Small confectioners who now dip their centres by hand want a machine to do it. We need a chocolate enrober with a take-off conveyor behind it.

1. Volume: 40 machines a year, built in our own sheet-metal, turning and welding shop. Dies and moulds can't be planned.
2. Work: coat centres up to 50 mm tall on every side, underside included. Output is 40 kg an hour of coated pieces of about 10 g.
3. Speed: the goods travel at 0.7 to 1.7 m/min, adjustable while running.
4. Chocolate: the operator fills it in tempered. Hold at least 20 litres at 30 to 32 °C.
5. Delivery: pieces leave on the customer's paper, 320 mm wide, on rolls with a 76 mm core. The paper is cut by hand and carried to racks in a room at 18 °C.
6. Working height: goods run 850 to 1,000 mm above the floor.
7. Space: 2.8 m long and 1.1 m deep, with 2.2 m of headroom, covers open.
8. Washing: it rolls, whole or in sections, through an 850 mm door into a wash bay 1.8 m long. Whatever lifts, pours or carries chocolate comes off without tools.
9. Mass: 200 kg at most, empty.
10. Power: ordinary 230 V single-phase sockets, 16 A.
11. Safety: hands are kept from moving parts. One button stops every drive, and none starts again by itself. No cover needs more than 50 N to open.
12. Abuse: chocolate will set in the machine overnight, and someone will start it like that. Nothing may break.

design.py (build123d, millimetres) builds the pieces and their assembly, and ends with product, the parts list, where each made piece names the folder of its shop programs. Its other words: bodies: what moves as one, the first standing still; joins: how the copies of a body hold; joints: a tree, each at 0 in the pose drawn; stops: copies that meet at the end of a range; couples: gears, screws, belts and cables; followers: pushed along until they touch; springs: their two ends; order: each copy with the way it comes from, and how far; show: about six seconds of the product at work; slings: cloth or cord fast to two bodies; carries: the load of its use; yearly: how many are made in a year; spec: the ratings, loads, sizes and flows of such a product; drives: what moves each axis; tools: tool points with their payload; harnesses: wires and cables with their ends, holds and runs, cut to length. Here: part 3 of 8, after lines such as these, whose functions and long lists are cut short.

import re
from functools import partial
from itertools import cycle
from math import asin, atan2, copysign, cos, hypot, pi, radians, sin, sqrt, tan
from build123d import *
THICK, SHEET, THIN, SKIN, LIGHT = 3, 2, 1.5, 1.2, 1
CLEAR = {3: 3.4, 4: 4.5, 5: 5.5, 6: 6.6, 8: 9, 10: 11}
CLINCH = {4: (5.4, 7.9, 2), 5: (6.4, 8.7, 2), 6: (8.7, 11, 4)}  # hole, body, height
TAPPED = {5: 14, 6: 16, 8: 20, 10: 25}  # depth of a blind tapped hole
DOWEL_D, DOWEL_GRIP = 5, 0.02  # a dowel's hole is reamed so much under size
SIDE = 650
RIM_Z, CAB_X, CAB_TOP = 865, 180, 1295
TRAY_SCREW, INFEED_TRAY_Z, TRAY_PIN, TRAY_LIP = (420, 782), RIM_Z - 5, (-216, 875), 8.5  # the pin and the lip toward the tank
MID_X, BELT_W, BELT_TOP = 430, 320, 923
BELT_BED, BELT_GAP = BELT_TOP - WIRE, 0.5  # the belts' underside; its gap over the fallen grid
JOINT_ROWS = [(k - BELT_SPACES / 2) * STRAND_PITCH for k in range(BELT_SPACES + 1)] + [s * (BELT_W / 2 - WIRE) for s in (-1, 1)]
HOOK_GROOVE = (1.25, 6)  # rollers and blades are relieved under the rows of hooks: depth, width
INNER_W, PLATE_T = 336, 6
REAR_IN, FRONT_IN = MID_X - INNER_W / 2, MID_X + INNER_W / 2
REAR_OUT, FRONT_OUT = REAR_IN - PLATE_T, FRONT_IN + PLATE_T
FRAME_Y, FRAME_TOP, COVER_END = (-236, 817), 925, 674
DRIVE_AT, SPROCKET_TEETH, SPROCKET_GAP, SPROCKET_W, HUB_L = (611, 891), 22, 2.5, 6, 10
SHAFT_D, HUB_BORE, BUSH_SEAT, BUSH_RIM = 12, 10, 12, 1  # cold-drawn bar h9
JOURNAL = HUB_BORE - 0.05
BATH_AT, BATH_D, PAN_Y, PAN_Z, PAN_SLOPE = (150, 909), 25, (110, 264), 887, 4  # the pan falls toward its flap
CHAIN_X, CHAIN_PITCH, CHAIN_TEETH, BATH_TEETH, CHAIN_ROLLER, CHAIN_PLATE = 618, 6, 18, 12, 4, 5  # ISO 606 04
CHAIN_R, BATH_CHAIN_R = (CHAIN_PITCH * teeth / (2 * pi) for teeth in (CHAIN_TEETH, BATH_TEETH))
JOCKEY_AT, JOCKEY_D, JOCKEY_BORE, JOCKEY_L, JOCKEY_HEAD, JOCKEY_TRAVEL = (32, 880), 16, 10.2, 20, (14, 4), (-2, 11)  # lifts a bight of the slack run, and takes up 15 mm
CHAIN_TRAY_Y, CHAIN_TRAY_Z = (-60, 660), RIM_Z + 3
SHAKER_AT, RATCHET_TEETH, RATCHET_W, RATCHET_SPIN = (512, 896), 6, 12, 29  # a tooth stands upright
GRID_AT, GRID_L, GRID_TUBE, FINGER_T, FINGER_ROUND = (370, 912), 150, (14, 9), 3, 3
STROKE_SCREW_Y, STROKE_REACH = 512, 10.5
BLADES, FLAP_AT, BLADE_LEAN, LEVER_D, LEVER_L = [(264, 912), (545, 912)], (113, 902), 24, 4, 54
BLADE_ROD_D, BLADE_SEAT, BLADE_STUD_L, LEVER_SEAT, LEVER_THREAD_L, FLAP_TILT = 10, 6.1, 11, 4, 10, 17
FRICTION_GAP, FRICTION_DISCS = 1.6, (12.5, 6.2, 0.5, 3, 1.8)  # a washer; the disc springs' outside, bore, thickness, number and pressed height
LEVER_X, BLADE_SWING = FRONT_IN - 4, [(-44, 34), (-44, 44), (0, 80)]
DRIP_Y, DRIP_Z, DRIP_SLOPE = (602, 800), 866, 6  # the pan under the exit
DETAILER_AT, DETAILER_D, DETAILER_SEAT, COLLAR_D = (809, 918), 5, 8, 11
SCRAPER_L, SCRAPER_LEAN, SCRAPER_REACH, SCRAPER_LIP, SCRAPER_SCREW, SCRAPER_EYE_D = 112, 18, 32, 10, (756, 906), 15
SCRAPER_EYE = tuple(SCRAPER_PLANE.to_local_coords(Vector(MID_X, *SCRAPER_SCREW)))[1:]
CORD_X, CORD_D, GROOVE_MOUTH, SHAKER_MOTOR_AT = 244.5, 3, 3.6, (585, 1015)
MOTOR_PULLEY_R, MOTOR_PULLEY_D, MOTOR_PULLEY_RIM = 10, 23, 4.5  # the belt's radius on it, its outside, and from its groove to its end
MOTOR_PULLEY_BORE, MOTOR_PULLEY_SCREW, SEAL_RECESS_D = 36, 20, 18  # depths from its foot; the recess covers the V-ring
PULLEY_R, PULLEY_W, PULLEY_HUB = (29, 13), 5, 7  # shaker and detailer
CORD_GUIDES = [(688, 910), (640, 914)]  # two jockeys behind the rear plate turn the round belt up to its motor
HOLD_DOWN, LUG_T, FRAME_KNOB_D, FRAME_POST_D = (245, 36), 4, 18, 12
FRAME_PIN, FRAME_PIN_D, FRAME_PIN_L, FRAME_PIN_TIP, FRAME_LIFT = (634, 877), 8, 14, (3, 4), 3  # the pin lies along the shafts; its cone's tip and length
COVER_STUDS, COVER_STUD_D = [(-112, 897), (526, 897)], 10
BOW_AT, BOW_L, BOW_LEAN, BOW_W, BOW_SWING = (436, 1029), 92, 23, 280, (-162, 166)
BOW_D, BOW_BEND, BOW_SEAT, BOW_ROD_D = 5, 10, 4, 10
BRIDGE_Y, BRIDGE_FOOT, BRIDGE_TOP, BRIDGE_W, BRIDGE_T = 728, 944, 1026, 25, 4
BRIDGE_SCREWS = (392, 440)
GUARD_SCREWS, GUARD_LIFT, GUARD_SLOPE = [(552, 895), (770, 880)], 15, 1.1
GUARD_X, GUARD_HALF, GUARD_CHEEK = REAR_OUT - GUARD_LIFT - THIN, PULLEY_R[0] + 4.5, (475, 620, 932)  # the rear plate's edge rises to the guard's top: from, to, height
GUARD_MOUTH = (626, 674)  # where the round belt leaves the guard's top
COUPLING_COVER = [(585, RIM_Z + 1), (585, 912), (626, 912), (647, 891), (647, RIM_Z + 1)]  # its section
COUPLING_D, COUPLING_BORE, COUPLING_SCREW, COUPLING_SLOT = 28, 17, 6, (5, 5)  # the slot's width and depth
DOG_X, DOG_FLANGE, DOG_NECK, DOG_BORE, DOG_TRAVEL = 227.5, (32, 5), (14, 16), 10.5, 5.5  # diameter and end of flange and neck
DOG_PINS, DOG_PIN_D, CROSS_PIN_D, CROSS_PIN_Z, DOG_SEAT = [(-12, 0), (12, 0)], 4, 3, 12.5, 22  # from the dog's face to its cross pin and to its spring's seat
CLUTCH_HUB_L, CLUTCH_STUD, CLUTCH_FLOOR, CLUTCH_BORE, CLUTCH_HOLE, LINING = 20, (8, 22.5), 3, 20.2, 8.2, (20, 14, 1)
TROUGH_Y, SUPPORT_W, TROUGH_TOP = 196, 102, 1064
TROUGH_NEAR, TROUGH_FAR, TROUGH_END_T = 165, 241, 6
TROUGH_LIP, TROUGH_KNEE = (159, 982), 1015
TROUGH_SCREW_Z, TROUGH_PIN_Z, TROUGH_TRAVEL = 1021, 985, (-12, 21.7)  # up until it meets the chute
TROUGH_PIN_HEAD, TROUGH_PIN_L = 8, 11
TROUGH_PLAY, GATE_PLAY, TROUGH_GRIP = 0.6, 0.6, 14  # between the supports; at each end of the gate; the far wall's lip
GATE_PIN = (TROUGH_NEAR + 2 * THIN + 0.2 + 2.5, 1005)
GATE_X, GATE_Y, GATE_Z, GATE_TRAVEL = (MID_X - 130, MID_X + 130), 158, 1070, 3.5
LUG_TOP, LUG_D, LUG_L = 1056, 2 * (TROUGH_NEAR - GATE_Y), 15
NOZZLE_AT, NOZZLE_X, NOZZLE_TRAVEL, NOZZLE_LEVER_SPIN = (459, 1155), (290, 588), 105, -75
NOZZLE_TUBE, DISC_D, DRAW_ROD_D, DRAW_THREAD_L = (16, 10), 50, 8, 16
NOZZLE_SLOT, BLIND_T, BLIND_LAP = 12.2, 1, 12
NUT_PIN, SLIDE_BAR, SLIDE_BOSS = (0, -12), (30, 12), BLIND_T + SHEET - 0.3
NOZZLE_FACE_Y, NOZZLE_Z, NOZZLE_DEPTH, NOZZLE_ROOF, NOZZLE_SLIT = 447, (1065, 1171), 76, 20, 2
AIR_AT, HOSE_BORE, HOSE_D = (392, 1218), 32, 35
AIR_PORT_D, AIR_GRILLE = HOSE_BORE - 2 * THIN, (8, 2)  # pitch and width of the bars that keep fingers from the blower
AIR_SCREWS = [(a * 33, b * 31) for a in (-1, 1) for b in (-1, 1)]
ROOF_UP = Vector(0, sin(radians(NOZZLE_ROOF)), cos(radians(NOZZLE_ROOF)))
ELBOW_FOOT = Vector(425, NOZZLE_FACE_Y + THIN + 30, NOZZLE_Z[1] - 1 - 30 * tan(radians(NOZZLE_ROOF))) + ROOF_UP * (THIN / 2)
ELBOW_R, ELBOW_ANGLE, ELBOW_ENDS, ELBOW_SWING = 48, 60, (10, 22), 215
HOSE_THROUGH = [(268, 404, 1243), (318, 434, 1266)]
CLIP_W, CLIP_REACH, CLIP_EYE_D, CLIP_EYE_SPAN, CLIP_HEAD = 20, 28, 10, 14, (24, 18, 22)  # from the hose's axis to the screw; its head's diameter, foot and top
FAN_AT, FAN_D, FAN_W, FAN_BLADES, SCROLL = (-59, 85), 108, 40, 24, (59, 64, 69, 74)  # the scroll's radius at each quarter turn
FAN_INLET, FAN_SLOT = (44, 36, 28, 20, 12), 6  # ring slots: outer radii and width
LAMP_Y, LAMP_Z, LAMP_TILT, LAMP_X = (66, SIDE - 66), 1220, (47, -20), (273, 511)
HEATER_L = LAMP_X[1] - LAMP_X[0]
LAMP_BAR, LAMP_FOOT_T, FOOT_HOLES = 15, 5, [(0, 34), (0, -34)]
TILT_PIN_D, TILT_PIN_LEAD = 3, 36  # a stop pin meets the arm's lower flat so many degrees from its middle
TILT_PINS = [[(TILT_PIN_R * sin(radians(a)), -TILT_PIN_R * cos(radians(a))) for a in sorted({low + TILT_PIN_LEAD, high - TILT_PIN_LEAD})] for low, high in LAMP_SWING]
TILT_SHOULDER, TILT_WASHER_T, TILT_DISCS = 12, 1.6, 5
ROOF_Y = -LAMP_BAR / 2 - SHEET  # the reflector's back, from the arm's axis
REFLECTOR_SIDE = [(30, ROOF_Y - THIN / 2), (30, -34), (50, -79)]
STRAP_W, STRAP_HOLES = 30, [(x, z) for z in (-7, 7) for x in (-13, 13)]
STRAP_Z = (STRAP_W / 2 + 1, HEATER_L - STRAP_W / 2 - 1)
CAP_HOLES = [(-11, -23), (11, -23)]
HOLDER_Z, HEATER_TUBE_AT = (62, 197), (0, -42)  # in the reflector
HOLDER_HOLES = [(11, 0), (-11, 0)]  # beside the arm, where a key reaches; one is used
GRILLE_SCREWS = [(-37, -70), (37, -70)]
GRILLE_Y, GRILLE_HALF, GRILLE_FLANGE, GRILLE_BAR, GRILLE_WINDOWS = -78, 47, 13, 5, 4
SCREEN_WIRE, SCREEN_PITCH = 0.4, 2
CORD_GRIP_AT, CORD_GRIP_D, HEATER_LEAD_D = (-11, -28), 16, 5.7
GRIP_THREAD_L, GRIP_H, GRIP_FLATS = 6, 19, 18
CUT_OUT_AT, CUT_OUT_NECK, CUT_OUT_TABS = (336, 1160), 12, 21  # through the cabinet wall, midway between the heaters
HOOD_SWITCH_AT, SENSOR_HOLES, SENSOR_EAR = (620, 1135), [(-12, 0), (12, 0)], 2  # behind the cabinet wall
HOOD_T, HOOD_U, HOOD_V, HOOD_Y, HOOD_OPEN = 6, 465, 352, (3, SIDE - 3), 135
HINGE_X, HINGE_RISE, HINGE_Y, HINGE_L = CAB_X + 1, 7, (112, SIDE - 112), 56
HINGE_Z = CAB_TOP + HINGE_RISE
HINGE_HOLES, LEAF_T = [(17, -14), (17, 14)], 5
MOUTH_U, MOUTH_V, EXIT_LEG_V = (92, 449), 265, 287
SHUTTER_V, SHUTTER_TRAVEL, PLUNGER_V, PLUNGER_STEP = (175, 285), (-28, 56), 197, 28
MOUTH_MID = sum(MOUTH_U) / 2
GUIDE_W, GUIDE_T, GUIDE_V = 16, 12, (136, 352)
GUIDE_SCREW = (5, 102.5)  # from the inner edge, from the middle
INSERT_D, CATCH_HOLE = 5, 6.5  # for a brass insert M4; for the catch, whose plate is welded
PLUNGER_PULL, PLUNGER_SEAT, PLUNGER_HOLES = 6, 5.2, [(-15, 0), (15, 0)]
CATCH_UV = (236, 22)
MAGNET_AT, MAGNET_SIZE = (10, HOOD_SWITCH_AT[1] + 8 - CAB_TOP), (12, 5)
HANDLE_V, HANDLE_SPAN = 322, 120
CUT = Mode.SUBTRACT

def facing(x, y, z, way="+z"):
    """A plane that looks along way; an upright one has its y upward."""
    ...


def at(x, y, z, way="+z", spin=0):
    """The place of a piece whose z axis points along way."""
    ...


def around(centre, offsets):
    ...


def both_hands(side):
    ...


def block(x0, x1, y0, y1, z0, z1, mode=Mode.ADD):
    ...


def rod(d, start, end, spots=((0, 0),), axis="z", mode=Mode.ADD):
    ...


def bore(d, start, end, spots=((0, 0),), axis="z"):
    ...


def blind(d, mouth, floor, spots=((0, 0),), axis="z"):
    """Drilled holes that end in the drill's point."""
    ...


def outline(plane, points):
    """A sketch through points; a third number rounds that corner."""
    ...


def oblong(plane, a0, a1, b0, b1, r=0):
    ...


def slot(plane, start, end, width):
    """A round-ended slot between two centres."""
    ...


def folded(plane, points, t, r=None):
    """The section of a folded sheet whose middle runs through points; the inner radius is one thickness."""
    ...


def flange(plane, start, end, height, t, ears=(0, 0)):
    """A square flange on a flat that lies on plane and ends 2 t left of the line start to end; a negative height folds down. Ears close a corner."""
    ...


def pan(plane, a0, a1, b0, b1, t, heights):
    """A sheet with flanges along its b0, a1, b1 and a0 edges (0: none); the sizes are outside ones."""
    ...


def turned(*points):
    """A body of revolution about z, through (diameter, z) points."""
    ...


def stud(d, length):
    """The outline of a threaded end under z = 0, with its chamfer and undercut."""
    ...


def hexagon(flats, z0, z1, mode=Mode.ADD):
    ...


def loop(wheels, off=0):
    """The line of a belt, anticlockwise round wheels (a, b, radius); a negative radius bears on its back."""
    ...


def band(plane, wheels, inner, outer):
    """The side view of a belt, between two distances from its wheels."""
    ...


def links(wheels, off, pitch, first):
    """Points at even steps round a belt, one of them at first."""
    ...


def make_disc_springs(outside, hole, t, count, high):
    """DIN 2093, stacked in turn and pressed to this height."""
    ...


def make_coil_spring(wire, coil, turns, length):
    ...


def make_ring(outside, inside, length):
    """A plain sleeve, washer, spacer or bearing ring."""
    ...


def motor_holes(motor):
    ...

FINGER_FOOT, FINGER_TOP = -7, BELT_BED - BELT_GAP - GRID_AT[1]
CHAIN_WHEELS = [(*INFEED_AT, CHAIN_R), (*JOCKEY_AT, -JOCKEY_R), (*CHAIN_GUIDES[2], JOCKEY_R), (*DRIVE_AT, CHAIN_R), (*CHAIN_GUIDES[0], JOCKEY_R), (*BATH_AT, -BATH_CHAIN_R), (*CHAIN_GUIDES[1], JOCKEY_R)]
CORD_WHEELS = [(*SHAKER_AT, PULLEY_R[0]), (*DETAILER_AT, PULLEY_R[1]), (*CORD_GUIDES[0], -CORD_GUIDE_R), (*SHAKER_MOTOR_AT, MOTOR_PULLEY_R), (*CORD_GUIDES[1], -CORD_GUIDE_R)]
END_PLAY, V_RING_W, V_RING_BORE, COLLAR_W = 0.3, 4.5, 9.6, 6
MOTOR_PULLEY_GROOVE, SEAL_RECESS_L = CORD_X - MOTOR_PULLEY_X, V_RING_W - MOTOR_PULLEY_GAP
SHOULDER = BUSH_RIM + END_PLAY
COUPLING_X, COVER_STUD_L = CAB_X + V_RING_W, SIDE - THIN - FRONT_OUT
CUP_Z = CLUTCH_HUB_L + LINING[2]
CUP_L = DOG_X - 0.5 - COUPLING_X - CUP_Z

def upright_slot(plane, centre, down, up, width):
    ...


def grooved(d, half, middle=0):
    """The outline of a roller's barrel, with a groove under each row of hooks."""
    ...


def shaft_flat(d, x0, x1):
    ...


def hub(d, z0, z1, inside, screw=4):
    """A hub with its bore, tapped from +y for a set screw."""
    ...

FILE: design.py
def make_pulley(r, inside, hub_d, screw):
    with BuildPart() as pulley:
        rod(2 * r + 1, -PULLEY_W / 2, PULLEY_W / 2)
        Torus(r, CORD_D / 2, mode=CUT)
        hub(hub_d, -PULLEY_W / 2 - PULLEY_HUB, -PULLEY_W / 2, inside, screw)
    return pulley.part


def make_motor_pulley():
    """Its long hub brings the groove from the cabinet wall out to the belt frame."""
    end = MOTOR_PULLEY_GROOVE + MOTOR_PULLEY_RIM
    with BuildPart() as pulley:
        turned((0, SEAL_RECESS_L), (SEAL_RECESS_D, SEAL_RECESS_L), (SEAL_RECESS_D, 0), (MOTOR_PULLEY_D, 0), (MOTOR_PULLEY_D, end - 1), (MOTOR_PULLEY_D - 2, end), (0, end))
        with Locations((0, 0, MOTOR_PULLEY_GROOVE)):
            Torus(MOTOR_PULLEY_R, CORD_D / 2, mode=CUT)
        revolve(oblong(Plane.XZ, MOTOR_PULLEY_R, MOTOR_PULLEY_D, MOTOR_PULLEY_GROOVE - GROOVE_MOUTH / 2, MOTOR_PULLEY_GROOVE + GROOVE_MOUTH / 2), Axis.Z, mode=CUT)
        blind(HUB_BORE - 0.2, 0, MOTOR_PULLEY_BORE + 1)
        bore(HUB_BORE, 0, MOTOR_PULLEY_BORE)
        bore(4, 0, MOTOR_PULLEY_D / 2, [(0, MOTOR_PULLEY_SCREW)], "y")
    return pulley.part


def make_detailer_cord():
    """One round belt drives shaker and detailer. It is stretched 8%, and is slipped off the motor's pulley by hand before the frame is drawn out."""
    line = Plane.YZ * loop(CORD_WHEELS)
    with BuildPart() as cord:
        with BuildSketch(Plane(line @ 0, z_dir=line % 0)):
            Circle(CORD_D / 2)
        sweep(path=line)
    return cord.part


def make_bath_roller():
    tip = CHAIN_X + 2 - REAR_IN
    with BuildPart() as roller:
        turned((0, -PLATE_T - 1), (JOURNAL - 1, -PLATE_T - 1), (JOURNAL, -PLATE_T - 0.5), (JOURNAL, SHOULDER), *grooved(BATH_D, INNER_W / 2 - SHOULDER, INNER_W / 2),
               (JOURNAL, INNER_W - SHOULDER), (JOURNAL, tip - 0.5), (JOURNAL - 1, tip), (0, tip))
        shaft_flat(HUB_BORE, FRONT_OUT + 2, REAR_IN + tip)
    return roller.part


def make_chain_sprocket(teeth, hub_d):
    r = CHAIN_PITCH * teeth / (2 * pi)
    with BuildPart() as sprocket:
        with BuildSketch():
            Circle(r + 1.2)
            with PolarLocations(r + 0.15, teeth):
                Circle(CHAIN_ROLLER / 2 + 0.15, mode=CUT)
        extrude(amount=1.3, both=True)
        hub(hub_d, -13.3, -1.3, HUB_BORE)
    return sprocket.part


def chain_rollers():
    return links(CHAIN_WHEELS, 0, CHAIN_PITCH, (DRIVE_AT[0] + CHAIN_R, DRIVE_AT[1]))


def make_chain():
    with BuildPart() as chain:
        for x in (-2.9, 1.4):
            extrude(band(Plane.YZ.offset(x), CHAIN_WHEELS, -CHAIN_PLATE / 2, CHAIN_PLATE / 2), 1.5, dir=(1, 0, 0))
        rod(CHAIN_ROLLER, -2, 2, chain_rollers(), "x")
    return chain.part


def make_jockey_pin():
    head, top = JOCKEY_HEAD[0], JOCKEY_L + JOCKEY_HEAD[1]
    with BuildPart() as pin:
        turned((CLEAR[5], 0), (JOURNAL, 0), (JOURNAL, JOCKEY_L), (head, JOCKEY_L), (head, top - 0.5), (head - 1, top), (CLEAR[5], top))
    return pin.part


def make_chain_tray():
    """The floor of the chain's case, which keeps oil and wear out of the tank; the cover laps over its lip."""
    with BuildPart() as tray:
        pan(Plane.XY.offset(CHAIN_TRAY_Z), FRONT_OUT, SIDE - THIN - 0.5, *CHAIN_TRAY_Y, LIGHT, (8, 8, 8, 0))
        bore(38, SIDE - 2 * SHEET, SIDE, [DRIVE_AT], "x")  # the sprocket passes
    return tray.part


def make_jockey_roller():
    return make_ring(JOCKEY_D, JOCKEY_BORE, JOCKEY_L - 2 * END_PLAY)


def make_gear_motor(motor, boss):
    d, length = motor[:2]
    with BuildPart() as case:
        turned((0, -length), (d - 4, -length, 2), (d - 4, -0.4 * length), (d, -0.4 * length), (d, 0), (boss[0], 0), boss, (10.1, boss[1]), (10.1, -12), (0, -12))
        rod(d / 3, -length - 3, -length)  # bearing boss
        rod(5.5, -length - 2, -length, [(s * d / 3, 0) for s in (-1, 1)])  # tie bolts
        for z in (12 - length, 6 - 0.4 * length, -12):  # joints of the end shields
            revolve(oblong(Plane.XZ, d / 2 - (2.5 if z < -0.4 * length else 0.5), d / 2, z, z + 0.6), Axis.Z, mode=CUT)
        bore(4, -10, 0, motor_holes(motor))
    return case.part


def make_motor_shaft(length, boss):
    with BuildPart() as shaft:
        rod(HUB_BORE, -11.9, length)
        block(-5, 5, 4.5, 6, boss[1] + 6, length, CUT)
    return shaft.part


def make_motor_seal():
    """V-ring VA 10, stretched onto the shaft; its lip runs on the gearbox's face."""
    with BuildPart() as seal:
        turned((V_RING_BORE, 1.2), (15.4, 0), (16, 0), (16, 0.5), (12, 1.9), (14, 1.9), (13, V_RING_W), (V_RING_BORE, V_RING_W))
    return seal.part


def coupling_slot(top):
    return oblong(Plane.XY.offset(top), -COUPLING_D / 2 - 4, COUPLING_D / 2 + 4, -COUPLING_SLOT[0] / 2, COUPLING_SLOT[0] / 2)


def make_clutch_hub():
    """The belts' slip clutch: 1800 N of disc springs on two oiled bronze linings, whose friction of 0.1 fat doesn't lower. Its nut is set to slip at 3 N m, which is 150 N in a belt; running takes 1.2 N m."""
    d, length = CLUTCH_STUD
    top = CLUTCH_HUB_L + length
    with BuildPart() as body:
        turned((0, 0), (COUPLING_D - 1, 0), (COUPLING_D, 0.5), (COUPLING_D, CLUTCH_HUB_L), (d, CLUTCH_HUB_L), (d, top - 0.8), (d - 1.6, top), (0, top))
        rod(LINING[1] - 0.2, CLUTCH_HUB_L, CUP_Z - 0.3)  # centres the first lining
        bore(HUB_BORE, 0, COUPLING_BORE)
        bore(COUPLING_SCREW, 0, COUPLING_D / 2, [(0, COUPLING_BORE / 2)], "y")
        block(-d, d, d / 2 - 1, d, CUP_Z + CLUTCH_FLOOR + 0.5, top, CUT)  # keys the washer
    return body.part


def make_clutch_cup():
    with BuildPart() as cup:
        rod(COUPLING_D, 0, CUP_L)
        chamfer(cup.edges().filter_by(GeomType.CIRCLE), 0.5)
        bore(CLUTCH_HOLE, 0, CLUTCH_FLOOR)
        bore(CLUTCH_BORE, CLUTCH_FLOOR, CUP_L)
        extrude(coupling_slot(CUP_L), -COUPLING_SLOT[1], mode=CUT)
    return cup.part


def make_clutch_washer():
    outside, hole = CLUTCH_BORE - 0.6, CLUTCH_HOLE
    with BuildPart() as washer:
        rod(outside, 0, SHEET)
        bore(hole, 0, SHEET)
        block(-hole / 2, hole / 2, hole / 2 - 1, hole / 2 + 1, 0, SHEET)
    return washer.part


def dog_slot():
    return slot(Plane.XZ, (0, CROSS_PIN_Z - DOG_TRAVEL), (0, CROSS_PIN_Z - 0.1), CROSS_PIN_D + 0.2)


def make_coupling_dog():
    """Yields when the frame goes in, and its pins spring into the slot within half a turn. It floats along its cross pin, and the pins along the slot, so the shafts may be out of line."""
    (rim, thick), (neck, length) = DOG_FLANGE, DOG_NECK
    with BuildPart() as dog:
        turned((DOG_BORE, 0), (rim, 0), (rim, thick), (neck, thick), (neck, length), (DOG_BORE, length))
        extrude(dog_slot(), neck / 2, both=True, mode=CUT)
        bore(DOG_PIN_D - DOWEL_GRIP, 0, thick, DOG_PINS)
    return dog.part


def make_dog_spring():
    """Presses with 9 N, and with 16 N while the dog is pushed back."""
    return make_coil_spring(1.1, 15.4, 3, DOG_SEAT - DOG_FLANGE[1])


def make_spring_collar():
    with BuildPart() as collar:
        hub(22, 0, COLLAR_W, HUB_BORE)
    return collar.part


def pan_floor(y):
    """The height of the middle of the bath pan's sheet."""
    return PAN_Z + (y - PAN_Y[0]) * tan(radians(PAN_SLOPE))


def make_bath_pan():
    """The side plates are its ends, the flap its infeed wall; its other wall reaches up to the weir's rod."""
    with BuildPart() as bath:
        extrude(folded(Plane.YZ, [*[(y, pan_floor(y)) for y in PAN_Y], (PAN_Y[1], BLADES[0][1] - BLADE_ROD_D / 2 - 0.2)], THIN), INNER_W / 2 - 0.2, both=True)
        block(-INNER_W / 2, FRICTION_GAP + END_PLAY - INNER_W / 2, PAN_Y[1] - THIN, PAN_Y[1] + THIN, BLADES[0][1] - 6.5, BELT_BED, CUT)  # clears the friction ring
    return bath.part


def make_blade_rod():
    """Its rear journal is threaded for the nut that draws the shoulder onto the friction ring: 290 N hold it with 200 N mm or more."""
    journal, start = BLADE_SEAT - 0.1, -PLATE_T - BLADE_STUD_L
    with BuildPart() as bar:
        turned((0, start), (journal - 1.4, start), (journal, start + 0.7), (journal, FRICTION_GAP), (BLADE_ROD_D, FRICTION_GAP), (BLADE_ROD_D, INNER_W - END_PLAY), (journal, INNER_W - END_PLAY),
               (journal, INNER_W + PLATE_T), (0, INNER_W + PLATE_T))
        with Locations(Pos(0, 0, LEVER_X - REAR_IN) * Rot(0, 0, -BLADE_LEAN)):
            bore(LEVER_D, -BLADE_ROD_D, BLADE_ROD_D, axis="y")
    return bar.part


def hook_notches(top):
    deep, wide = HOOK_GROOVE
    with Locations(*[(x, 0, top) for x in JOINT_ROWS]):
        Box(wide, 2 * THIN, 2 * deep, mode=CUT)


def make_blade():
    """Upright, it touches the cross wires."""
    top = BELT_BED - BLADES[0][1] - BLADE_ROD_D / 2
    with BuildPart() as blade:
        block(FRICTION_GAP + END_PLAY - INNER_W / 2, LEVER_X - LEVER_D / 2 - MID_X, -THIN / 2, THIN / 2, 0, top)
        hook_notches(top)
    return blade.part


FLAP = Pos(MID_X, *FLAP_AT) * Rot(FLAP_TILT, 0, 0) * Pos(0, (BLADE_ROD_D + THIN) / 2, 0)

def make_pan_flap():
    """Shut, it stands on the pan's floor and reaches the belt, so that the weir sets the bath; swung open, it lets the bath run into the tank."""
    tilt, slope, half, back = radians(FLAP_TILT), radians(PAN_SLOPE), INNER_W / 2 - END_PLAY, (FLAP * Pos(0, -THIN / 2, 0)).position
    top = (BELT_BED - back.Z - THIN * sin(tilt)) / cos(tilt)
    foot = ((back.Z - pan_floor(back.Y)) * cos(slope) - THIN / 2) / cos(tilt - slope)
    with BuildPart() as flap:
        block(-half, half, -THIN / 2, THIN / 2, -foot, top)
        hook_notches(top)
        block(-half, FRICTION_GAP - half, -THIN, THIN, -4, 4, CUT)  # clears the friction ring
        block(LEVER_X - LEVER_D / 2 - MID_X, half, -THIN, THIN, 2.5, 11, CUT)  # the lever passes
    return flap.part


def make_drip_pan():
    """Leads what drips from the exit back to the tank, and keeps fingers from the snub roller's nip."""
    half = INNER_W / 2 - THIN - 1
    with BuildPart() as tray:
        pan(Plane.XY.offset(-LIGHT / 2), -half, half, 0, DRIP_Y[1] - DRIP_Y[0], LIGHT, (0, 8, 8, 8))
    return tray.part


def make_detailer_collar():
    with BuildPart() as collar:
        hub(COLLAR_D, 0, COLLAR_W, DETAILER_D, 3)
    return collar.part


def make_frame_screw():
    with BuildPart() as screw:
        turned(*stud(5, 14), (10, 0), (10, 20), (FRAME_KNOB_D - 1, 20), (FRAME_KNOB_D, 20.5), (FRAME_KNOB_D, 24.5), (FRAME_KNOB_D - 1, 25), (0, 25))
    return screw.part


GRID_BAR, GRID_BAR_D, GRID_ARM_X, GRID_ARM_TOP = (SHAKER_AT[0] - GRID_AT[0], -1), 6, FRONT_IN - 6.5, 26


def finger():
    boss = FINGER_TOP
    extrude(outline(Plane.XY, [(-boss, -boss, 8), (boss, -boss, 4), (2 * boss, FINGER_FOOT), (GRID_L, FINGER_FOOT), (GRID_L, FINGER_TOP, FINGER_ROUND), (-boss, boss, 8)]), FINGER_T)
    bore(GRID_TUBE[0], 0, FINGER_T)
    bore(GRID_BAR_D, 0, FINGER_T, [GRID_BAR])


def make_grid_finger():
    with BuildPart() as piece:
        finger()
    return piece.part


def make_grid_arm():
    """Reaches over the side plate, where its screw limits the grid's fall; screwed right down it stops the tapping, and the detailer runs on."""
    y = STROKE_SCREW_Y - GRID_AT[0]
    with BuildPart() as arm:
        extrude(folded(Plane.YZ.offset(y - 7), [(FINGER_FOOT, FINGER_T / 2), (GRID_ARM_TOP - FINGER_T / 2, FINGER_T / 2), (GRID_ARM_TOP - FINGER_T / 2, 18)], FINGER_T), 14)
        finger()
        bore(4, GRID_ARM_TOP - FINGER_T, GRID_ARM_TOP, [(y, STROKE_REACH)], "y")
    return arm.part


def make_front_cover():
    deep = SIDE - FRONT_OUT
    with BuildPart() as cover:
        pan(Plane.YZ.offset(SIDE - THIN), FRAME_Y[0], COVER_END, RIM_Z + 3, FRAME_TOP, THIN, (0, -deep, -deep, -deep))
        bore(CLEAR[5], SIDE - THIN, SIDE, COVER_STUDS, "x")
        bore(17, SIDE - THIN, SIDE, [DRIVE_AT], "x")
    return cover.part


def make_cover_stud():
    with BuildPart() as pillar:
        turned(*stud(5, PLATE_T), (COVER_STUD_D, 0), (COVER_STUD_D, COVER_STUD_L), (0, COVER_STUD_L))
        bore(5, COVER_STUD_L - TAPPED[5], COVER_STUD_L)
    return pillar.part


def make_cord_guard():
    """A box round the round belt and its nips on the frame, outside the wheel's plane; the two runs to the motor leave through its top."""
    plane, face = Plane(at(GUARD_X, *SHAKER_AT, "+x", GUARD_SLOPE)), Plane.YZ.offset(GUARD_X)
    length, deep, passage = DETAILER_AT[0] - SHAKER_AT[0] + 20, GUARD_LIFT + 1, DOG_FLANGE[0] + 4
    with BuildPart() as guard:
        pan(plane, -GUARD_HALF, length, -GUARD_HALF, GUARD_HALF, THIN, (deep,) * 4)
        extrude(oblong(plane, DRIVE_AT[0] - SHAKER_AT[0] - passage / 2 - 4, length, -GUARD_HALF, 2 * THIN - GUARD_HALF), deep, mode=CUT)  # its floor ends before the tank's rim
        extrude(oblong(plane, *(y - SHAKER_AT[0] for y in GUARD_MOUTH), GUARD_HALF - 2 * THIN, GUARD_HALF), deep, mode=CUT)
        for d, spots in ((CLEAR[4], GUARD_SCREWS), (JOCKEY_D + 3, CORD_GUIDES)):
            bore(d, GUARD_X, GUARD_X + THIN, spots, "x")
        extrude(upright_slot(face, DRIVE_AT, -DOG_FLANGE[0], 0, passage), THIN, mode=CUT)
        extrude(oblong(face, DRIVE_AT[0], FRAME_PIN[0] + 12, RIM_Z - 5, FRAME_PIN[1] + 12, 3), THIN, mode=CUT)  # passes over the frame pin's bracket
    return guard.part


def make_coupling_cover():
    """Reaches from the cord guard to the cabinet wall, and keeps chocolate and fingers from clutch and dog; it comes off with the frame."""
    with BuildPart() as cover:
        extrude(folded(Plane.YZ.offset(GUARD_X), COUPLING_COVER, THIN), CAB_X + 3 - GUARD_X)  # it ends before the motor's screws
    return cover.part


def make_detailer_scraper():
    """Strips the detailer, which turns against the goods, and leads the tails to the tray on the side away from the paper; y runs down its face, and two arms reach back under the nose roller."""
    half, foot, (y, z) = INNER_W / 2, SCRAPER_L - SCRAPER_REACH, SCRAPER_EYE
    rim = Vector(z - 10, -y).normalized() * SCRAPER_EYE_D / 2
    with BuildPart() as scraper:
        block(2 * THIN - half, half - 2 * THIN, -SCRAPER_REACH, foot - 2 * THIN, 0, THIN)
        flange(Plane.XY, (half - 2 * THIN, foot), (2 * THIN - half, foot), SCRAPER_LIP, THIN)
        for side in (-1, 1):
            flange(Plane.XY, (side * half, -side * 12), (side * half, side * 12), 10, THIN)
            extrude(outline(Plane.YZ.offset(side * half), [(-12, 10), (12, 10), (y + rim.X, z + rim.Y), (y - rim.X, z - rim.Y)]), -side * THIN)
            rod(SCRAPER_EYE_D, side * (half - THIN), side * half, [SCRAPER_EYE], "x")
        bore(CLINCH[5][0], -half, half, [SCRAPER_EYE], "x")
    return scraper.part


def make_bow_post():
    with BuildPart() as post:
        extrude(outline(Plane.XY, [(-11, FRAME_TOP - BOW_AT[1]), (11, FRAME_TOP - BOW_AT[1]), (11, 11, 3), (-11, 11, 3)]), PLATE_T)
        bore(CLEAR[6], 0, PLATE_T)
    return post.part


def make_bow_rod():
    with BuildPart() as bar:
        turned((0, -6), (BOW_ROD_D - 2, -6), (BOW_ROD_D, -5), (BOW_ROD_D, INNER_W), (6, INNER_W), (6, INNER_W - TAPPED[6]), (0, INNER_W - TAPPED[6]))
        bore(BOW_D, -BOW_ROD_D / 2, BOW_ROD_D / 2, [(0, (INNER_W + s * BOW_W) / 2) for s in (-1, 1)], "y")
    return bar.part


def make_bow():
    with BuildPart() as bow:
        with BuildLine(Plane.YZ):
            FilletPolyline((BOW_SEAT, -BOW_W / 2), (-BOW_L, -BOW_W / 2), (-BOW_L, BOW_W / 2), (BOW_SEAT, BOW_W / 2), radius=BOW_BEND)
        with BuildSketch(facing(0, BOW_SEAT, -BOW_W / 2, "-y")):
            Circle(BOW_D / 2)
        sweep()
    return bow.part


def make_bridge_half(front):
    """Two angles that overlap make a bridge for decorating tools over the exit."""
    x, top, end = (FRONT_OUT + BRIDGE_T / 2, BRIDGE_TOP, 340) if front else (REAR_OUT - BRIDGE_T / 2, BRIDGE_TOP - BRIDGE_T, 470)
    with BuildPart() as half:
        extrude(folded(Plane.XZ, [(x, BRIDGE_FOOT - 10), (x, top - BRIDGE_T / 2), (end, top - BRIDGE_T / 2)], BRIDGE_T), BRIDGE_W / 2, both=True)
        bore(CLEAR[5], x - BRIDGE_T, x + BRIDGE_T, [(0, BRIDGE_FOOT)], "x")
        bore(CLEAR[4] if front else 4, top - BRIDGE_T, top, [(a, 0) for a in BRIDGE_SCREWS])
    return half.part


def make_infeed_tray():
    with BuildPart() as tray:
        pan(Plane.XY.offset(INFEED_TRAY_Z), REAR_IN + 1, FRONT_IN - 1, FRAME_Y[0] - 2, -THIN, THIN, (14, 11, TRAY_LIP, 11))
        y, z = TRAY_PIN
        for side in (REAR_IN + 1, FRONT_IN - 1 - THIN):  # hooks that slide over a pin in each side plate
            extrude(outline(Plane.YZ.offset(side), [(y - 16, z - 6), (y - 3, z - 6), (y - 3, z + 2.5, 2), (y + 6, z + 2.5, 2), (y + 6, z + 10, 2), (y - 16, z + 10, 4)]), THIN)
    return tray.part


def make_tray_strap():
    with BuildPart() as strap:
        extrude(oblong(Plane.XY, -12, 12, -10, INFEED_TRAY_Z + TRAY_LIP - TRAY_SCREW[1], 2), THIN)
        bore(CLEAR[5], 0, THIN)
    return strap.part


# ================================================================ curtain trough
TROUGH_HALF = INNER_W / 2 - TROUGH_END_T


def make_trough_support(slot_top=TROUGH_TOP - 9):
    with BuildPart() as support:
        extrude(outline(Plane.YZ, [(-SUPPORT_W / 2, FRAME_TOP), (SUPPORT_W / 2, FRAME_TOP), (SUPPORT_W / 2, TROUGH_TOP + 3, 8), (-SUPPORT_W / 2, TROUGH_TOP + 3, 8)]), THICK)
        extrude(slot(Plane.YZ, (0, TROUGH_PIN_Z + TROUGH_TRAVEL[0]), (0, slot_top), 6.2), THICK, mode=CUT)
    return support.part


def make_rear_trough_support():
    """Only this slot is open for the trough's fixed pin, so the trough goes in one way round."""
    return make_trough_support(TROUGH_TOP + 9)


def make_trough_end():
    with BuildPart() as end:
        extrude(outline(Plane.YZ, [(TROUGH_LIP[0] - 2, TROUGH_PIN_Z - 8, 3), (TROUGH_Y + 12, TROUGH_PIN_Z - 8, 3), (TROUGH_FAR + 3, TROUGH_KNEE - 6, 3), (TROUGH_FAR + 3, TROUGH_TOP, 2), (TROUGH_LIP[0] - 2, TROUGH_TOP, 2)]), TROUGH_END_T)
        bore(6, 0, TROUGH_END_T, [(TROUGH_Y, TROUGH_SCREW_Z)], "x")
        bore(5, 0, TROUGH_END_T, [(TROUGH_Y, TROUGH_PIN_Z)], "x")
        bore(DOWEL_D - DOWEL_GRIP, 0, TROUGH_END_T, [GATE_PIN], "x")
    return end.part


def make_trough_pin():
    """Keeps the trough upright. The rear one is tacked; with the front one and both knobs unscrewed, the trough lifts out by its lip."""
    head, top, neck = TROUGH_PIN_HEAD, TROUGH_PIN_L, THICK + 1
    with BuildPart() as pin:
        turned(*stud(5, TROUGH_END_T + 1), (6, 0), (6, neck), (head, neck), (head, top - 0.5), (head - 1, top), (0, top))
    return pin.part


def make_trough_wall():
    with BuildPart() as wall:
        block(-TROUGH_HALF, TROUGH_HALF, TROUGH_NEAR, TROUGH_NEAR + THIN, TROUGH_LIP[1] + 10, TROUGH_TOP)
    return wall.part


def make_trough_floor():
    with BuildPart() as floor:
        extrude(folded(Plane.YZ, [(TROUGH_FAR + TROUGH_GRIP, TROUGH_TOP - THIN / 2), (TROUGH_FAR - THIN / 2, TROUGH_TOP - THIN / 2), (TROUGH_FAR - THIN / 2, TROUGH_KNEE), TROUGH_LIP], THIN), TROUGH_HALF, both=True)
    return floor.part


def make_gate():
    y = TROUGH_NEAR + 1.5 * THIN + 0.1
    with BuildPart() as gate:
        extrude(folded(Plane.YZ, [(y, TROUGH_LIP[1] + 8.7), (y, GATE_Z + THIN / 2), (GATE_Y - 7, GATE_Z + THIN / 2)], THIN), TROUGH_HALF - GATE_PLAY, both=True)
        left, right = (x - MID_X for x in GATE_X)
        for x0, x1 in ((-TROUGH_HALF, left - 8), (left + 8, right - 8), (right + 8, TROUGH_HALF)):  # leaves two tabs
            block(x0, x1, GATE_Y - 8, y + THIN, TROUGH_TOP, GATE_Z + THIN, CUT)
        bore(CLEAR[4], GATE_Z, GATE_Z + THIN, [(left, GATE_Y), (right, GATE_Y)])
    return gate.part


def make_gate_spring():
    return make_coil_spring(0.6, 5.8, 8, GATE_Z - LUG_TOP)


def make_gate_lug():
    return make_ring(LUG_D, 4, LUG_L)


def make_trough_tab():
    """The washed trough is hung up by it."""
    with BuildPart() as tab:
        extrude(outline(Plane.XY, [(-24, 0), (24, 0), (0, 29, 8)]), THICK)
        bore(5, 0, THICK, [(0, 16)])
    return tab.part


# ================================================================ blower, nozzle and heaters
NOZZLE_LINE = [(NOZZLE_FACE_Y + THIN + 0.3, NOZZLE_Z[1] - 1 - 0.3 * tan(radians(NOZZLE_ROOF))), (NOZZLE_FACE_Y + NOZZLE_DEPTH, NOZZLE_Z[1] - 1 - (NOZZLE_DEPTH - THIN) * tan(radians(NOZZLE_ROOF))),
               (NOZZLE_FACE_Y + THIN + NOZZLE_SLIT + 0.5, NOZZLE_Z[0] + 1)]
DISC_T, NOZZLE_TUBE_END, SPIGOT_L, CUFF_L = 6, NOZZLE_X[1] + SHEET + 3, 25, 21
ELBOW_PLACE = Plane(ELBOW_FOOT, x_dir=(1, 0, 0), z_dir=ROOF_UP).location * Rot(0, 0, ELBOW_SWING)


def make_blower():
    """Scroll, outlet and motor; z runs from the outlet flange into the cabinet, and the wheel's axis along x."""
    (y, z), half = FAN_AT, FAN_W / 2 + 2
    with BuildPart() as blower:
        extrude(oblong(Plane.XY, -40, 40, -38, 38, 5), 8)
        rod(70, -80, -half, [FAN_AT], "x")
        for wall, mode in ((3, Mode.ADD), (0, CUT)):
            near, low, far, high = (r + wall for r in SCROLL)
            scroll = [(y + high, z - near, 12 + wall), (y - low, z - near, near), (y - low, z + far, low), (y + high, z + far, far)]
            extrude(outline(Plane.YZ, scroll), half + wall, both=True, mode=mode)
            rod(AIR_PORT_D + 2 * wall, 0, z - SCROLL[0] + 20, mode=mode)
        with BuildSketch(facing(half, *FAN_AT, "+x")):  # the inlet, with its finger guard
            for r in FAN_INLET:
                Circle(r)
                Circle(r - FAN_SLOT, mode=CUT)
            for spoke in (0, 90):
                Rectangle(FAN_D, 3, spoke, mode=CUT)
        extrude(amount=3, mode=CUT)
        bore(8.1, -60, -half, [FAN_AT], "x")
        bore(5, 0, 8, AIR_SCREWS)
    return blower.part


def make_blower_wheel():
    """Forward-leaning blades between a disc and a ring, on the motor's shaft."""
    half = FAN_W / 2
    with BuildPart() as wheel:
        turned((0, -59.9), (8, -59.9), (8, -half), (FAN_D, -half), (FAN_D, 1 - half), (18, 1 - half), (18, 12 - half), (0, 12 - half))
        with PolarLocations(FAN_D / 2 - 6, FAN_BLADES):
            Box(12, 0.8, FAN_W, rotation=(0, 0, -35))
        turned((FAN_D - 8, half - 1), (FAN_D, half - 1), (FAN_D, half), (FAN_D - 8, half))
    return wheel.part


def make_hose_flange():
    with BuildPart() as plate:
        extrude(oblong(Plane.XY, -41, 41, -38, 38, 6), THICK)
        bore(HOSE_BORE, 0, THICK)
        bore(CLEAR[5], 0, THICK, AIR_SCREWS)
    return plate.part


def elbow_line():
    corner, turn = ELBOW_R * tan(radians(ELBOW_ANGLE / 2)), radians(ELBOW_ANGLE)
    rise, run = ELBOW_ENDS[0] + corner, ELBOW_ENDS[1] + corner
    with BuildLine(Plane.XZ) as line:
        FilletPolyline((0, 0), (0, rise), (run * sin(turn), rise + run * cos(turn)), radius=ELBOW_R)
    return line.wire()


def elbow_mouth():
    """The plane at the elbow's free end, looking into the hose."""
    line = ELBOW_PLACE * elbow_line()
    return Plane(line @ 1, x_dir=Vector(0, 0, 1).cross(line % 1), z_dir=line % 1)


def make_nozzle_elbow():
    line = elbow_line()
    with BuildPart() as elbow:
        with BuildSketch():
            Circle(HOSE_BORE / 2)
            Circle(HOSE_BORE / 2 - THIN, mode=CUT)
        sweep(path=line)
    return elbow.part


def make_air_hose():
    mouth, start = elbow_mouth(), (CAB_X + SPIGOT_L + 1, *AIR_AT)
    with BuildLine():
        bend = Spline(start, *HOSE_THROUGH, mouth.offset(1).origin, tangents=[(1, 0, 0), -mouth.z_dir])
    ribs = round(bend.length / 9)
    with BuildPart() as hose:
        with BuildSketch(facing(*start, "+x")):
            Circle(HOSE_D / 2)
            Circle(HOSE_BORE / 2, mode=CUT)
        sweep(path=bend)
        with BuildSketch(*[Plane(bend @ ((k + 0.5) / ribs), z_dir=bend % ((k + 0.5) / ribs)).offset(-1.5) for k in range(ribs)]):
            Circle(HOSE_D / 2 + 2)
            Circle(HOSE_D / 2 - 0.7, mode=CUT)
        extrude(amount=3)
    return hose.part


def make_hose_clip():
    """A wide band whose ends are looped round two trunnions; the thumb screw draws these together."""
    head, foot, top = CLIP_HEAD
    with BuildPart() as clip:
        rod(HOSE_D + 2, -CLIP_W / 2, CLIP_W / 2)
        for y in (-CLIP_EYE_SPAN / 2, CLIP_EYE_SPAN / 2):
            extrude(slot(Plane.XY, (-CLIP_REACH, y), (-HOSE_D / 4, 1.5 * y), CLIP_EYE_D), CLIP_W / 2, both=True)
        for d, start, end in ((5, -foot, CLIP_EYE_SPAN + 2), (9, -foot, -CLIP_EYE_SPAN / 2), (head, -top, -foot)):
            rod(d, start, end, [(-CLIP_REACH, 0)], "y")
        chamfer([e for e in clip.edges().filter_by(GeomType.CIRCLE) if abs(e.radius - head / 2) < 0.01], 0.5)
        bore(HOSE_D, -CLIP_W, CLIP_W)
    return clip.part


def make_nozzle_face():
    with BuildPart() as face:
        block(*NOZZLE_X, NOZZLE_FACE_Y, NOZZLE_FACE_Y + THIN, *NOZZLE_Z)
    return face.part


def make_nozzle_back():
    with BuildPart() as back:
        extrude(folded(Plane.YZ.offset(NOZZLE_X[0]), NOZZLE_LINE, THIN), NOZZLE_X[1] - NOZZLE_X[0])
        with Locations(ELBOW_PLACE):
            bore(HOSE_BORE - 2 * THIN, -3, 1)
    return back.part


def make_nozzle_end():
    far = NOZZLE_LINE[1]
    with BuildPart() as end:
        extrude(outline(Plane.YZ, [(NOZZLE_FACE_Y, NOZZLE_Z[0]), (NOZZLE_LINE[2][0] + 0.5, NOZZLE_Z[0]), (far[0] + 1.7, far[1] + 0.3, 3), (NOZZLE_FACE_Y, NOZZLE_Z[1] + 0.5)]), SHEET)
        bore(NOZZLE_TUBE[0], 0, SHEET, [NOZZLE_AT], "x")
    return end.part


def make_slide_nut():
    wide, thick = SLIDE_BAR
    with BuildPart() as nut:
        block(-wide / 2, wide / 2, -26, 14, SLIDE_BOSS - thick, 0)
        extrude(slot(Plane.XY, (0, 0), NUT_PIN, NOZZLE_SLOT - 0.2), SLIDE_BOSS)
        bore(DRAW_ROD_D, -thick, SLIDE_BOSS)
        bore(DOWEL_D - DOWEL_GRIP, -thick, SLIDE_BOSS, [NUT_PIN])
    return nut.part


def make_slot_blind():
    """Rides on the slide nut behind the wall, and keeps fingers and chocolate out of the cabinet at every height of the nozzle."""
    half, reach = SLIDE_BAR[0] / 2, NOZZLE_TRAVEL + BLIND_LAP
    with BuildPart() as blind:
        extrude(oblong(Plane.XY, -half, half, NUT_PIN[1] - reach, reach, 4), BLIND_T)
        extrude(slot(Plane.XY, (0, 0), NUT_PIN, NOZZLE_SLOT - 0.1), BLIND_T, mode=CUT)
    return blind.part


def make_clamp_disc():
    with BuildPart() as disc:
        rod(DISC_D, 0, DISC_T)
        bore(CLEAR[DRAW_ROD_D], 0, DISC_T)
        bore(DOWEL_D + 0.1, 0, DISC_T, [NUT_PIN])
    return disc.part


def make_heater_foot(pins=TILT_PINS[0]):
    reach = FOOT_HOLES[0][1] + 13
    with BuildPart() as foot:
        extrude(oblong(Plane.XY, -12.5, 12.5, -reach, reach, 4), LAMP_FOOT_T)
        for d, spots in ((CLEAR[6], FOOT_HOLES), (8, [(0, 0)]), (TILT_PIN_D - DOWEL_GRIP, pins)):
            bore(d, 0, LAMP_FOOT_T, spots)
    return foot.part


def make_exit_heater_foot():
    return make_heater_foot(TILT_PINS[1])


def make_heater_arm():
    with BuildPart() as arm:
        block(-LAMP_BAR / 2, LAMP_BAR / 2, -LAMP_BAR / 2, LAMP_BAR / 2, 0, LAMP_X[1] - CAB_X - LAMP_FOOT_T)
        bore(6, 0, TAPPED[6])
    return arm.part


def make_tilt_spring():
    """Pressed to this height the discs give 680 N."""
    return make_disc_springs(16, 8.2, 0.9, TILT_DISCS, TILT_SHOULDER - LAMP_FOOT_T - TILT_WASHER_T)


def make_heater_strap():
    half = REFLECTOR_SIDE[0][0] - 1
    with BuildPart() as strap:
        extrude(oblong(Plane.XY, -half, half, -STRAP_W / 2, STRAP_W / 2, 2), SHEET)
        bore(CLEAR[3], 0, SHEET, STRAP_HOLES)
    return strap.part


def make_reflector():
    with BuildPart() as reflector:
        extrude(folded(Plane.XY, both_hands(REFLECTOR_SIDE), THIN), HEATER_L)
        bore(CLEAR[3], ROOF_Y - THIN, ROOF_Y, around(HOLDER_HOLES[0], [(0, z) for z in HOLDER_Z]) + [p for z in STRAP_Z for p in around((0, z), STRAP_HOLES)], "y")
    return reflector.part


def make_heater_cap(d=8, holes=CAP_HOLES):
    """Closes the reflector's end; the strap's screws go through the roof into its flange."""
    top, half = ROOF_Y - THIN, REFLECTOR_SIDE[0][0] - 3
    knee, mouth = [(x - 1.1, y) for x, y in REFLECTOR_SIDE[1:]]
    with BuildPart() as cap:
        extrude(outline(Plane.XY, both_hands([(knee[0], top - 2 * SHEET), knee, (*mouth, 1)])), SHEET)
        flange(Plane.XY, (half, top), (-half, top), STRAP_W, SHEET)
        bore(d, 0, SHEET, holes)
        bore(CLEAR[3], 0, SHEET, GRILLE_SCREWS)
        bore(3, top - SHEET, top, around((0, STRAP_Z[0]), STRAP_HOLES), "y")
    return cap.part


def make_rear_heater_cap():
    return make_heater_cap(CORD_GRIP_D + 0.2, [CORD_GRIP_AT])


GRILLE_L = HEATER_L - 2 * SHEET
GRILLE = at(0, GRILLE_Y, HEATER_L / 2, "+y")
SCREEN_SIZE = (2 * GRILLE_HALF - 2, GRILLE_L - 4 * THIN)


def make_heater_grille():
    """Closes the reflector's mouth between the caps, and carries the screen."""
    pitch = (SCREEN_SIZE[1] - GRILLE_BAR) / GRILLE_WINDOWS
    with BuildPart() as grille:
        pan(Plane.XY, -GRILLE_HALF, GRILLE_HALF, -GRILLE_L / 2, GRILLE_L / 2, THIN, (GRILLE_FLANGE, 0, GRILLE_FLANGE, 0))
        for side in (-1, 1):  # the flanges follow the reflector's flanks
            extrude(outline(Plane.XZ, [(side * GRILLE_HALF, 3.5), (side * GRILLE_HALF, GRILLE_FLANGE), (side * (GRILLE_HALF - 5), GRILLE_FLANGE)]), GRILLE_L / 2, both=True, mode=CUT)
        with BuildSketch():
            with GridLocations(0, pitch, 1, GRILLE_WINDOWS):
                RectangleRounded(2 * (GRILLE_HALF - GRILLE_BAR), pitch - GRILLE_BAR, 3)
        extrude(amount=THIN, mode=CUT)
        bore(3, -GRILLE_L / 2, GRILLE_L / 2, around((0, -GRILLE_Y), GRILLE_SCREWS), "y")
    return grille.part


def make_heater_screen():
    wide, long = SCREEN_SIZE
    with BuildPart() as screen:
        with BuildSketch():
            Rectangle(wide, long)
            with GridLocations(SCREEN_PITCH, 0, (wide - 2 * GRILLE_BAR) // SCREEN_PITCH, 1):
                Rectangle(SCREEN_PITCH - SCREEN_WIRE, long - 2 * GRILLE_BAR, mode=CUT)
        extrude(amount=SCREEN_WIRE)
    return screen.part


def make_cord_grip():
    """A metal gland M16 x 1.5, EN 60423."""
    d = CORD_GRIP_D
    with BuildPart() as grip:
        turned((0, -GRIP_H), (d, -GRIP_H, 2), (d, GRIP_THREAD_L), (0, GRIP_THREAD_L))
        hexagon(GRIP_FLATS, -3, 0)
        hexagon(GRIP_FLATS, 3 - GRIP_H, -6)
        bore(HEATER_LEAD_D, -GRIP_H, GRIP_THREAD_L)
    return grip.part


def make_heater_holder():
    top = ROOF_Y - THIN
    with BuildPart() as holder:
        block(-16, 16, HEATER_TUBE_AT[1] - 10, top, -8, 8)
        bore(10, -2, 8, [HEATER_TUBE_AT])
        bore(3, top - 8, top, HOLDER_HOLES, "y")
    return holder.part


def make_heater_cut_out():
    """The bimetal lies in the stem's tip, in the hood's air; the plastic body parts it from the cool wall, and the button between the tabs resets it."""
    with BuildPart() as switch:
        turned((0, -CUT_OUT_NECK - 5), (3, -CUT_OUT_NECK - 5), (3, -CUT_OUT_NECK), (16, -CUT_OUT_NECK), (16, 0), (22, 0), (22, 8), (8, 8), (8, 60, 2), (0, 60))
        for side in (-1, 1):
            block(-3.15, 3.15, side * 5.6, side * 6.4, -CUT_OUT_TABS, -CUT_OUT_NECK)
    return switch.part


def make_hood_switch():
    """Senses the hood's magnet through the wall; its reeds point at one pole."""
    with BuildPart() as switch:
        extrude(oblong(Plane.XY, -16, 16, -4, 12, 2), SENSOR_EAR)
        block(-16, 16, 4.5, 12, 0, 10)
        bore(CLEAR[3], 0, SENSOR_EAR, SENSOR_HOLES)
    return switch.part


def make_lead_grommet():
    with BuildPart() as grommet:
        turned((6, -1.5), (11, -1.5), (11, 0), (8, 0), (8, SHEET), (9, SHEET), (8, SHEET + 1.5), (6, SHEET + 1.5))
    return grommet.part


# ================================================================ hood, drawn shut: x is u, z is -v
HOOD = Pos(HINGE_X, 0, HINGE_Z) * Rot(0, -HOOD_OPEN, 0) * Pos(CAB_X - HINGE_X, 0, -HINGE_RISE)
HOOD_SCREWS = [(HINGE_X - CAB_X + a, y + b) for y in HINGE_Y for a, b in HINGE_HOLES]
HANDLE_SCREWS = [((SIDE + s * HANDLE_SPAN) / 2, -HANDLE_V) for s in (-1, 1)]
STRIP_T, SHUTTER_PLAY, CATCH_T = 4, 0.2, 4
CATCH_AT = (HOOD * Pos(CATCH_UV[0], 0, -CATCH_UV[1])).position
CATCH = at(CATCH_AT.X, -CATCH_T, CATCH_AT.Z, "-y", -45)


def guide_screws(infeed):
    spots = [(u, s * GUIDE_SCREW[1] - sum(GUIDE_V) / 2) for u in (MOUTH_U[0] - GUIDE_SCREW[0], MOUTH_U[1] + GUIDE_SCREW[0]) for s in (-1, 1)]
    return spots if infeed else spots[1:]


def make_hood_top():
    with BuildPart() as top:
        block(HINGE_X - CAB_X, HOOD_U, *HOOD_Y, -HOOD_T, 0)
        bore(CLEAR[5], -HOOD_T, 0, HOOD_SCREWS)
    return top.part


def make_hood_strip():
    with BuildPart() as strip:
        block(HINGE_X - CAB_X, 30, HOOD_Y[0] + HOOD_T, HOOD_Y[1] - HOOD_T, -STRIP_T, 0)
        bore(CLEAR[5], -STRIP_T, 0, HOOD_SCREWS)
    return strip.part


def make_hood_front():
    with BuildPart() as front:
        block(HOOD_U - HOOD_T, HOOD_U, *HOOD_Y, -HOOD_V, -HOOD_T)
        bore(CLEAR[6], HOOD_U - HOOD_T, HOOD_U, HANDLE_SCREWS, "x")
    return front.part


def make_hood_side(infeed):
    leg, front = HOOD_V if infeed else EXIT_LEG_V, HOOD_U - HOOD_T
    with BuildPart() as side:
        extrude(outline(Plane.XZ, [(0, -HOOD_T), (0, -leg), (MOUTH_U[0], -leg), (MOUTH_U[0], -MOUTH_V, 4), (MOUTH_U[1], -MOUTH_V, 4), (MOUTH_U[1], -HOOD_V), (front, -HOOD_V), (front, -HOOD_T)]), -HOOD_T)
        bore(PLUNGER_SEAT, 0, HOOD_T, [(MOUTH_MID, -PLUNGER_V - k * PLUNGER_STEP) for k in range(-1, 3)], "y")
        bore(CLEAR[4], 0, HOOD_T, guide_screws(infeed), "y")
        if infeed:
            bore(CATCH_HOLE, 0, HOOD_T, [(CATCH_UV[0], -CATCH_UV[1])], "y")
        else:
            bore(MAGNET_SIZE[0] + 0.1, 0, HOOD_T, [MAGNET_AT], "y")
    return side.part

def make_shutter():
    half = (MOUTH_U[1] - MOUTH_U[0]) / 2 + 5.7
    with BuildPart() as shutter:
        extrude(oblong(Plane.XY, -half, half, PLUNGER_V - SHUTTER_V[1], PLUNGER_V - SHUTTER_V[0], 3), -HOOD_T)
        bore(PLUNGER_SEAT, -HOOD_T, 0)
        bore(INSERT_D, -HOOD_T, 0, PLUNGER_HOLES)
    return shutter.part


def make_shutter_insert():
    with BuildPart() as insert:
        turned((4, -HOOD_T), (INSERT_D, -HOOD_T), (INSERT_D, 0), (4, 0))
    return insert.part


def guide_rebate():
    run = (SHUTTER_V[1] - SHUTTER_V[0] + SHUTTER_TRAVEL[1] - SHUTTER_TRAVEL[0]) / 2
    return oblong(Plane.XY.offset(HOOD_T + 2 * SHUTTER_PLAY), -3.5, 6, -run, run, 3)


def make_shutter_guide():
    half = (GUIDE_V[1] - GUIDE_V[0]) / 2
    with BuildPart() as guide:
        block(0, GUIDE_W, -half, half, 0, GUIDE_T)
        extrude(guide_rebate(), -GUIDE_T, mode=CUT)
        bore(4, 0, GUIDE_T, [(GUIDE_SCREW[0], s * GUIDE_SCREW[1]) for s in (-1, 1)])
    return guide.part


def make_plunger_body():
    with BuildPart() as body:
        extrude(oblong(Plane.XY, -21, 21, -12, 12, 2), 3)
        rod(12, 3, 20)
        bore(5.1, 0, 20)
        bore(8, 6, 8 + PLUNGER_PULL)
        bore(CLEAR[4], 0, 3, PLUNGER_HOLES)
    return body.part


def make_plunger_knob():
    with BuildPart() as knob:
        turned((0, -11), (4, -11), (5, -10.5), (5, 6), (7.8, 6), (7.8, 8), (5, 8), (5, 20.2), (11, 20.2), (11, 26), (21, 29, 4), (21, 41, 8), (0, 41))
    return knob.part
